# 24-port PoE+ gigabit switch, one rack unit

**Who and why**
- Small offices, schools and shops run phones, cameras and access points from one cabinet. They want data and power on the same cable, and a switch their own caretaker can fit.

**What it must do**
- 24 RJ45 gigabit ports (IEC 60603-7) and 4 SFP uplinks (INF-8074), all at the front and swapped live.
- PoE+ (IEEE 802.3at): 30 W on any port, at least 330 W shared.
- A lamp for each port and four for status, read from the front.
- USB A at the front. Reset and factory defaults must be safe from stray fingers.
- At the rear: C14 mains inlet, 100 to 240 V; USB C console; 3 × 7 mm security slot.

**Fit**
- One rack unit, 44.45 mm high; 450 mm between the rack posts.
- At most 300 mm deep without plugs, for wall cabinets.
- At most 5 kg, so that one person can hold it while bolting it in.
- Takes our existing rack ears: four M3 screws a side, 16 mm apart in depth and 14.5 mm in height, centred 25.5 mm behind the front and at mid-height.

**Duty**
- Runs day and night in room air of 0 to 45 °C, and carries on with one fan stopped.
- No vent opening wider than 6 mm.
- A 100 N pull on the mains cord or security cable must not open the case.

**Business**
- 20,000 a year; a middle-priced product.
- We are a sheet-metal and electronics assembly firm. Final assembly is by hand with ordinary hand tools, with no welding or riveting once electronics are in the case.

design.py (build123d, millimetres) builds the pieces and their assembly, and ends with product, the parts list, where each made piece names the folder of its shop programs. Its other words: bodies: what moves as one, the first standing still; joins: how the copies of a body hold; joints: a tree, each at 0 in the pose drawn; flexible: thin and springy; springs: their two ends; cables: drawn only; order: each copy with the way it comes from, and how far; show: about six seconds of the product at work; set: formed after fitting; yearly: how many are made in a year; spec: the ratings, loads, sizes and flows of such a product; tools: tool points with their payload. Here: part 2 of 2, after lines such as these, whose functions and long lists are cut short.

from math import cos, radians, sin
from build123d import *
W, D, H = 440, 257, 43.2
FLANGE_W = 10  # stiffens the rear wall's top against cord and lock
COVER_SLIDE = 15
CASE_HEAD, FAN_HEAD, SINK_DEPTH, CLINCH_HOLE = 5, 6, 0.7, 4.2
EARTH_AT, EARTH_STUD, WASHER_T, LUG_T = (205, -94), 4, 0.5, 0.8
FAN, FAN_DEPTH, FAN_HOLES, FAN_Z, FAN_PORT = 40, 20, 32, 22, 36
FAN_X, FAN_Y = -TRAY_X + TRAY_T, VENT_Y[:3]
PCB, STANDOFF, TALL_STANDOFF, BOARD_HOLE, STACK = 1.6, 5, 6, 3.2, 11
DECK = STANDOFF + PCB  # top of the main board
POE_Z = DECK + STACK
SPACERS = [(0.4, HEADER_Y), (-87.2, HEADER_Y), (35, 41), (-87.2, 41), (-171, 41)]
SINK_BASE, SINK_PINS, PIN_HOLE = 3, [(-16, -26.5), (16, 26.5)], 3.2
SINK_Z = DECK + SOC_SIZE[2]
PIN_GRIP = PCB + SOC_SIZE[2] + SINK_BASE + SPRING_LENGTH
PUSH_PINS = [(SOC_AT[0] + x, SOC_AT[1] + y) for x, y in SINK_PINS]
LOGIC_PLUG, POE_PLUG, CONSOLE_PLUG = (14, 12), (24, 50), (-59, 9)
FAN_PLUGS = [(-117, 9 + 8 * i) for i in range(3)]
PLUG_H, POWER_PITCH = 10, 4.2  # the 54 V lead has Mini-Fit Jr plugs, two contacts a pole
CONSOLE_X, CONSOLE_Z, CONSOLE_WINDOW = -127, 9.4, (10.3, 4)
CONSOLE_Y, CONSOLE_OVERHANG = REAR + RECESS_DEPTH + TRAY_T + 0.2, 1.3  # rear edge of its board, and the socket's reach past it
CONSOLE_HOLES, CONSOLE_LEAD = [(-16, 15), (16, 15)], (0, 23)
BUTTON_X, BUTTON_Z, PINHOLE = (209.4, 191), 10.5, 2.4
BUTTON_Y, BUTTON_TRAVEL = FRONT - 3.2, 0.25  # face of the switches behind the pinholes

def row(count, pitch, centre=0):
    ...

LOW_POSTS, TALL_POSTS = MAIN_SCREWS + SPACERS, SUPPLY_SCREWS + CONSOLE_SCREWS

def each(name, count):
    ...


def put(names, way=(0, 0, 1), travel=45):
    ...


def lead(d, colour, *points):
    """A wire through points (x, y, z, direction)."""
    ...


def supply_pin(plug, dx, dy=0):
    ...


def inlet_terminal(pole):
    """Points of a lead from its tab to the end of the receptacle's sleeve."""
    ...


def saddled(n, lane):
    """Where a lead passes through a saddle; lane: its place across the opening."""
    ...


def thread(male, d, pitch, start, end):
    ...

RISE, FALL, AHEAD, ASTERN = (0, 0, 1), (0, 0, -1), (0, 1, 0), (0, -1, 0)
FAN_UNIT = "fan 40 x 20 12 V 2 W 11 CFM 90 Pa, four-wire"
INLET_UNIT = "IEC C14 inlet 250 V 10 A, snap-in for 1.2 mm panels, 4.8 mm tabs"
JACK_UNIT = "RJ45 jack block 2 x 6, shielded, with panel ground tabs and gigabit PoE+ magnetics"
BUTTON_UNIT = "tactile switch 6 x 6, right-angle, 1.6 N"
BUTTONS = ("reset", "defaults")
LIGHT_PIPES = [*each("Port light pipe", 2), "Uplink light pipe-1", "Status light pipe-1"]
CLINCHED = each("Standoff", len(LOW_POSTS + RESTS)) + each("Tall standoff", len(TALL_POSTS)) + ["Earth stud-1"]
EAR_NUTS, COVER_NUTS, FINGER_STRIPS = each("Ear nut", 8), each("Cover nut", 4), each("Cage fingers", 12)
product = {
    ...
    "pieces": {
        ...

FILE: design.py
        "Processor sink": {"folder": "processor_sink", "material": "aluminium 6063-T6", "finish": "black anodised aluminium"},
        "PHY sink": {"folder": "phy_sink", "material": "aluminium 6063-T6", "finish": "black anodised aluminium"},
        "Sink spring": {"folder": "sink_spring", "material": "stainless steel 304", "finish": "stainless steel"},

        "Port light pipe": {"folder": "port_light_pipe", "material": "PC V0", "finish": "clear", "set": True},
        "Uplink light pipe": {"folder": "uplink_light_pipe", "material": "PC V0", "finish": "clear", "set": True},
        "Status light pipe": {"folder": "status_light_pipe", "material": "PC V0", "finish": "clear", "set": True},
        "Case screw": {"bought": "countersunk earthing screw M3 x 4, undercut head 5 x 0.7, toothed under the head", "material": "steel", "finish": "nickel", "threads": [thread(True, 3, 0.5, -SINK_DEPTH, -4)]},
        "Fan screw": {"bought": "thread-forming countersunk screw 4 x 10, undercut head 6 x 0.7", "material": "steel", "finish": "zinc steel", "threads": [thread(True, 4, -1.4, -SINK_DEPTH, -10)]},
        "Board screw": {"bought": "ISO7045 M3x6"},  # bought with a locking patch
        "Cover nut": {"bought": "self-clinching nut M3 for 0.8 mm sheet", "material": "steel", "finish": "zinc steel", "threads": [thread(False, 3, 0.5, 1.5, -0.75)]},
        "Ear nut": {"bought": "CLINCH M3"},
        "Standoff": {"bought": "STANDOFF M3x5"},
        "Tall standoff": {"bought": "STANDOFF M3x6"},
        "Spacer": {"bought": "hexagon spacer M3 x 11, male-female, with locking patch", "material": "brass", "finish": "brass", "threads": [thread(True, 3, 0.5, 0, -5), thread(False, 3, 0.5, STACK, STACK - 6)]},
        "Earth stud": {"bought": "STUD M4x10"},
        "Toothed washer": {"bought": "toothed lock washer DIN 6798 A 4.3", "material": "steel", "finish": "zinc steel"},
        "Earth lug": {"bought": "crimp ring lug M4, 1.5 mm2", "material": "copper", "finish": "tin"},
        "Earth nut": {"bought": "ISO4032 M4"},
        "Inlet": {"bought": INLET_UNIT, "material": "PA6 V0", "finish": "black plastic", "grams": 7},
        "Inlet pin": {"bought": INLET_UNIT, "material": "brass", "finish": "nickel"},
        "Inlet earth pin": {"bought": INLET_UNIT, "material": "brass", "finish": "nickel"},
        "Receptacle": {"bought": "fully insulated push-on receptacle 4.8 x 0.8, 1.5 mm2", "finish": "#3565b0 plastic", "grams": 1},
        "Wire saddle": {"bought": "self-adhesive wire saddle 19 x 19", "material": "PA6 V0", "finish": "white plastic"},
        "Power supply": {"bought": "open-frame power supply 100-240 V AC to 54 V and 12 V, both isolated, 450 W, with fuse and thermal cut-out", "finish": "#3d5a45 plastic", "grams": 750},
        "Fan frame": {"bought": FAN_UNIT, "material": "PBT-GF30 V0", "finish": "black plastic", "grams": 20},
        "Fan rotor": {"bought": FAN_UNIT, "material": "PBT-GF30 V0", "finish": "black plastic", "grams": 12},
        "Jack block": {"bought": JACK_UNIT, "finish": "black plastic", "grams": 85},
        "Jack shield": {"bought": JACK_UNIT, "material": "brass", "finish": "nickel"},
        "Jack contacts": {"bought": JACK_UNIT, "material": "phosphor bronze", "finish": "gold"},
        "SFP connector": {"bought": "SFP connector 2 x 1 stacked, 2 x 20 contacts", "finish": "black plastic", "grams": 5},
        "USB socket": {"bought": "USB A socket, upright", "finish": "nickel", "inside": "black plastic", "grams": 3},
        "Button switch": {"bought": BUTTON_UNIT, "finish": "nickel", "grams": 0.5},
        "Button plunger": {"bought": BUTTON_UNIT, "finish": "black plastic", "grams": 0.1},
        "Console socket": {"bought": "USB C socket", "finish": "nickel", "inside": "black plastic", "grams": 1},
        "Switch chip": {"bought": "Ethernet switch processor chip, BGA 27 x 27, 4 W", "finish": "black plastic", "grams": 4},
        "PHY chip": {"bought": "eight-port gigabit PHY chip, BGA 17 x 17, 2.5 W", "finish": "black plastic", "grams": 1},
        "Push pin": {"bought": "heat sink push pin 3 x 13", "material": "PA6", "finish": "white plastic", "flexible": True},
        "Header": {"bought": "pin header 1 x 30, 2.54 mm", "finish": "black plastic", "grams": 2},
        "Header socket": {"bought": "socket strip 1 x 30, 2.54 mm", "finish": "black plastic", "grams": 3},
    },
    "bodies": {"case": ["Tray-1"], **{f"rotor {i}": [f"Fan rotor-{i}"] for i in (1, 2, 3)},
               **{f"{name} plunger": [f"Button plunger-{i}"] for i, name in enumerate(BUTTONS, 1)}},
    "joints": [
        *[{"name": f"fan {i}", "type": "hinge", "on": "case", "moves": f"rotor {i}", "at": [FAN_X + FAN_DEPTH / 2, y, FAN_Z], "axis": [1, 0, 0]}
          for i, y in enumerate(FAN_Y, 1)],
        *[{"name": name, "type": "slide", "on": "case", "moves": f"{name} plunger", "at": [x, BUTTON_Y, BUTTON_Z], "axis": [0, -1, 0], "range": [0, BUTTON_TRAVEL]}
          for name, x in zip(BUTTONS, BUTTON_X)],
    ],
    "springs": [{"copy": f"Sink spring-{i}", "from": ["case", [*at, SINK_Z + SINK_BASE]], "to": ["case", [*at, STANDOFF + PIN_GRIP]]} for i, at in enumerate(PUSH_PINS, 1)],

    "joins": [
        # self-clinched before the coat: the sheet flows into a groove in each shank, which is drawn plain
        *[[name, "Tray-1", "press"] for name in CLINCHED + EAR_NUTS], *[[name, "Cover-1", "press"] for name in COVER_NUTS],
        ["Inlet-1", "Tray-1", "snap"],
        *[[*pair, "press"] for pair in zip(each("Receptacle", 3), [*each("Inlet pin", 2), "Inlet earth pin-1"])],  # sprung on the tabs, with a detent
        *[[name, "Tray-1", "glue"] for name in ["Duct-1", *each("Wire saddle", 3)]], ["Insulator-1", "Cover-1", "glue"],  # self-adhesive
        *[[name, "Main board-1", "solder"] for name in ["USB socket-1", "Switch chip-1", *each("PHY chip", 3), *each("Jack block", 2),
                                                        *each("Cage shell", 2), *each("SFP connector", 2), *each("Header", 2), *each("Button switch", 2)]],
        *[[f"Cage {part}-{i}", f"Cage shell-{i}", "weld"] for part in ("divider", "floor") for i in (1, 2)],  # laser spots
        *[[name, f"Cage {'floor' if i % 6 == 5 else 'shell'}-{1 + i // 6}", "weld"] for i, name in enumerate(FINGER_STRIPS)],  # laser spots at the heel
        *[[f"Cage divider-{i}", f"Cage shell-{i}", "snap"] for i in (1, 2)],  # the walls spring over the tabs
        *[[f"PHY sink-{i}", f"PHY chip-{i}", "glue"] for i in (1, 2, 3)],  # thermal adhesive
        *[[name, "Main board-1", "snap"] for name in each("Push pin", 2)],  # their sink lies on a film of thermal grease
        *[[name, "Main board-1", "stake"] for name in LIGHT_PIPES],  # with a hot tool
        *[[name, "PoE board-1", "solder"] for name in each("Header socket", 2)],  # they plug onto the headers
        ["Console socket-1", "Console board-1", "solder"],
    ],
    "cables": [  # the leads end in latching plugs on supply and boards, and those of fans and console have four cores each
        *[lead(2.4, colour, *inlet_terminal(pole), (162, -72 - dx, 30, (-1, 0, 0)), (*supply_pin("mains", dx), FALL))
          for pole, colour, dx in (("live", "brown", 4), ("neutral", "blue", -4))],
        lead(2.6, "green-yellow", *inlet_terminal("earth"), (188, -68, 16, (1, 0, -1)), (EARTH_AT[0] - 7, EARTH_AT[1] + 12, 3.7, (0.5, -0.87, 0))),
        *[lead(2.2, colour, (*supply_pin("54 V", dx, -level), RISE), (POE_PLUG[0] + dx, 1, 35 + level, AHEAD), (POE_PLUG[0] + dx, POE_PLUG[1] - 8, POE_Z + PCB + 5 + level, AHEAD))
          for colour, level in zip(("black", "red"), row(2, POWER_PITCH)) for dx in row(2, POWER_PITCH)],
        *[lead(2, colour, (*supply_pin("12 V", dx), RISE), (LOGIC_PLUG[0] + dx - 2, 1, 33, AHEAD), (LOGIC_PLUG[0] + dx, LOGIC_PLUG[1], DECK + 8, FALL))
          for colour, dx in (("yellow", -2), ("black", 2))],
        *[lead(2.5, "black", (FAN_X + FAN_DEPTH, y + 17 * corner, FAN_Z - 16, (1, 0, 0)), saddled(i // 2, -2 * corner), saddled(2, 1.3 - 2.6 * i),
               (at[0] + 1.3 - 2.6 * i, at[1] - 8, 22 + 3 * i, AHEAD), (*at, DECK + 6, FALL))
          for i, (y, corner, at) in enumerate(zip(FAN_Y, (1, -1, -1), FAN_PLUGS))],
        lead(2.5, "grey", (CONSOLE_X, CONSOLE_Y + CONSOLE_LEAD[1], TALL_STANDOFF + PCB + 5, RISE), saddled(2, 3.9), (CONSOLE_PLUG[0] - 8, 1, 20, (1, 1, 0)), (*CONSOLE_PLUG, DECK + 5, FALL)),
    ],
    "order": [
        {"put": ["Tray-1"]},
        put(CLINCHED, FALL, 15), put(EAR_NUTS[:4], (1, 0, 0), 10), put(EAR_NUTS[4:], (-1, 0, 0), 10),
        put(["Inlet-1", *each("Inlet pin", 2), "Inlet earth pin-1"], ASTERN, 30),
        put(each("Receptacle", 3), AHEAD, 15),
        put(["Toothed washer-1"]), put(["Earth lug-1"]), put(["Toothed washer-2"]), put(["Earth nut-1"]),
        *[put([f"Fan frame-{i}", f"Fan rotor-{i}"]) for i in (1, 2, 3)],
        put(each("Fan screw", 12), (-1, 0, 0), 15),
        put(each("Wire saddle", 3)),
        {"put": ["Duct-1"], "path": [[0, 0, 5.5], [0, FLANGE_W, 0], [0, 0, 45]]}, put(["Power supply-1"]),
        {"group": "console", "steps": [{"put": ["Console board-1"]}, put(["Console socket-1"])]},
        {"put": ["@console"], "path": [[0, FLANGE_W, 0], [0, 0, 45]]},
        *[{"group": f"cage {i}", "steps": [{"put": [f"Cage shell-{i}"]}, put([f"Cage divider-{i}"], FALL), put([f"Cage floor-{i}"], FALL),
                                           put(FINGER_STRIPS[6 * i - 6:6 * i], AHEAD, 25)]} for i in (1, 2)],
        {"group": "main", "steps": [
            {"put": ["Main board-1"]},
            put(["Switch chip-1", *each("PHY chip", 3), *each("SFP connector", 2), *each("Header", 2), "USB socket-1"]),
            *[put([f"Jack block-{i}", f"Jack shield-{i}", f"Jack contacts-{i}"]) for i in (1, 2)],
            *[put([f"Button switch-{i}", f"Button plunger-{i}"]) for i in (1, 2)],
            put(["@cage 1"]), put(["@cage 2"]),
            put(["Processor sink-1", *each("PHY sink", 3)]), put(each("Sink spring", 2)), put(each("Push pin", 2)),
            put(LIGHT_PIPES)]},
        put(["@main"]), put(each("Spacer", len(SPACERS))),
        {"group": "poe", "steps": [{"put": ["PoE board-1"]}, put(each("Header socket", 2), FALL)]},
        put(["@poe"]), put(each("Board screw", len(LOW_POSTS + TALL_POSTS))),
        # the leads are plugged in and laid in their saddles before the cover goes on
        {"group": "cover", "steps": [{"put": ["Cover-1"]}, put(COVER_NUTS[:1], AHEAD, 10), put(COVER_NUTS[1:], RISE, 10), put(["Insulator-1"], FALL)]},
        {"put": ["@cover"], "path": [[0, COVER_SLIDE, 0], [0, 0, 60]]},
        put(["Case screw-1"], ASTERN, 10), put(each("Case screw", 4)[1:], FALL, 10),
    ],
    "show": [{"light": True, "seconds": 1}, {"move": {f"fan {i}": 2160 for i in (1, 2, 3)}, "seconds": 5, "steady": True}],
    "spec": {
        "size": [W, D, H], "grams": 3800, "volts": 230, "watts": 460,  # it takes any mains from 100 to 240 V
        "mates": [["Jack block-1", "RJ45 jack"], ["Cage shell-1", "SFP cage"], ["Inlet-1", "C14"], ["Tray-1", "fan 40 seat"]],
        "swap": {"pull": [0, 1, 0], "grip": "Cover-1", "tools": True},  # the screws undone are the rack's, in ears that come loose
        "air": {"in": [1, 0, 0], "watts": 80, "rise": 15},
    },
}
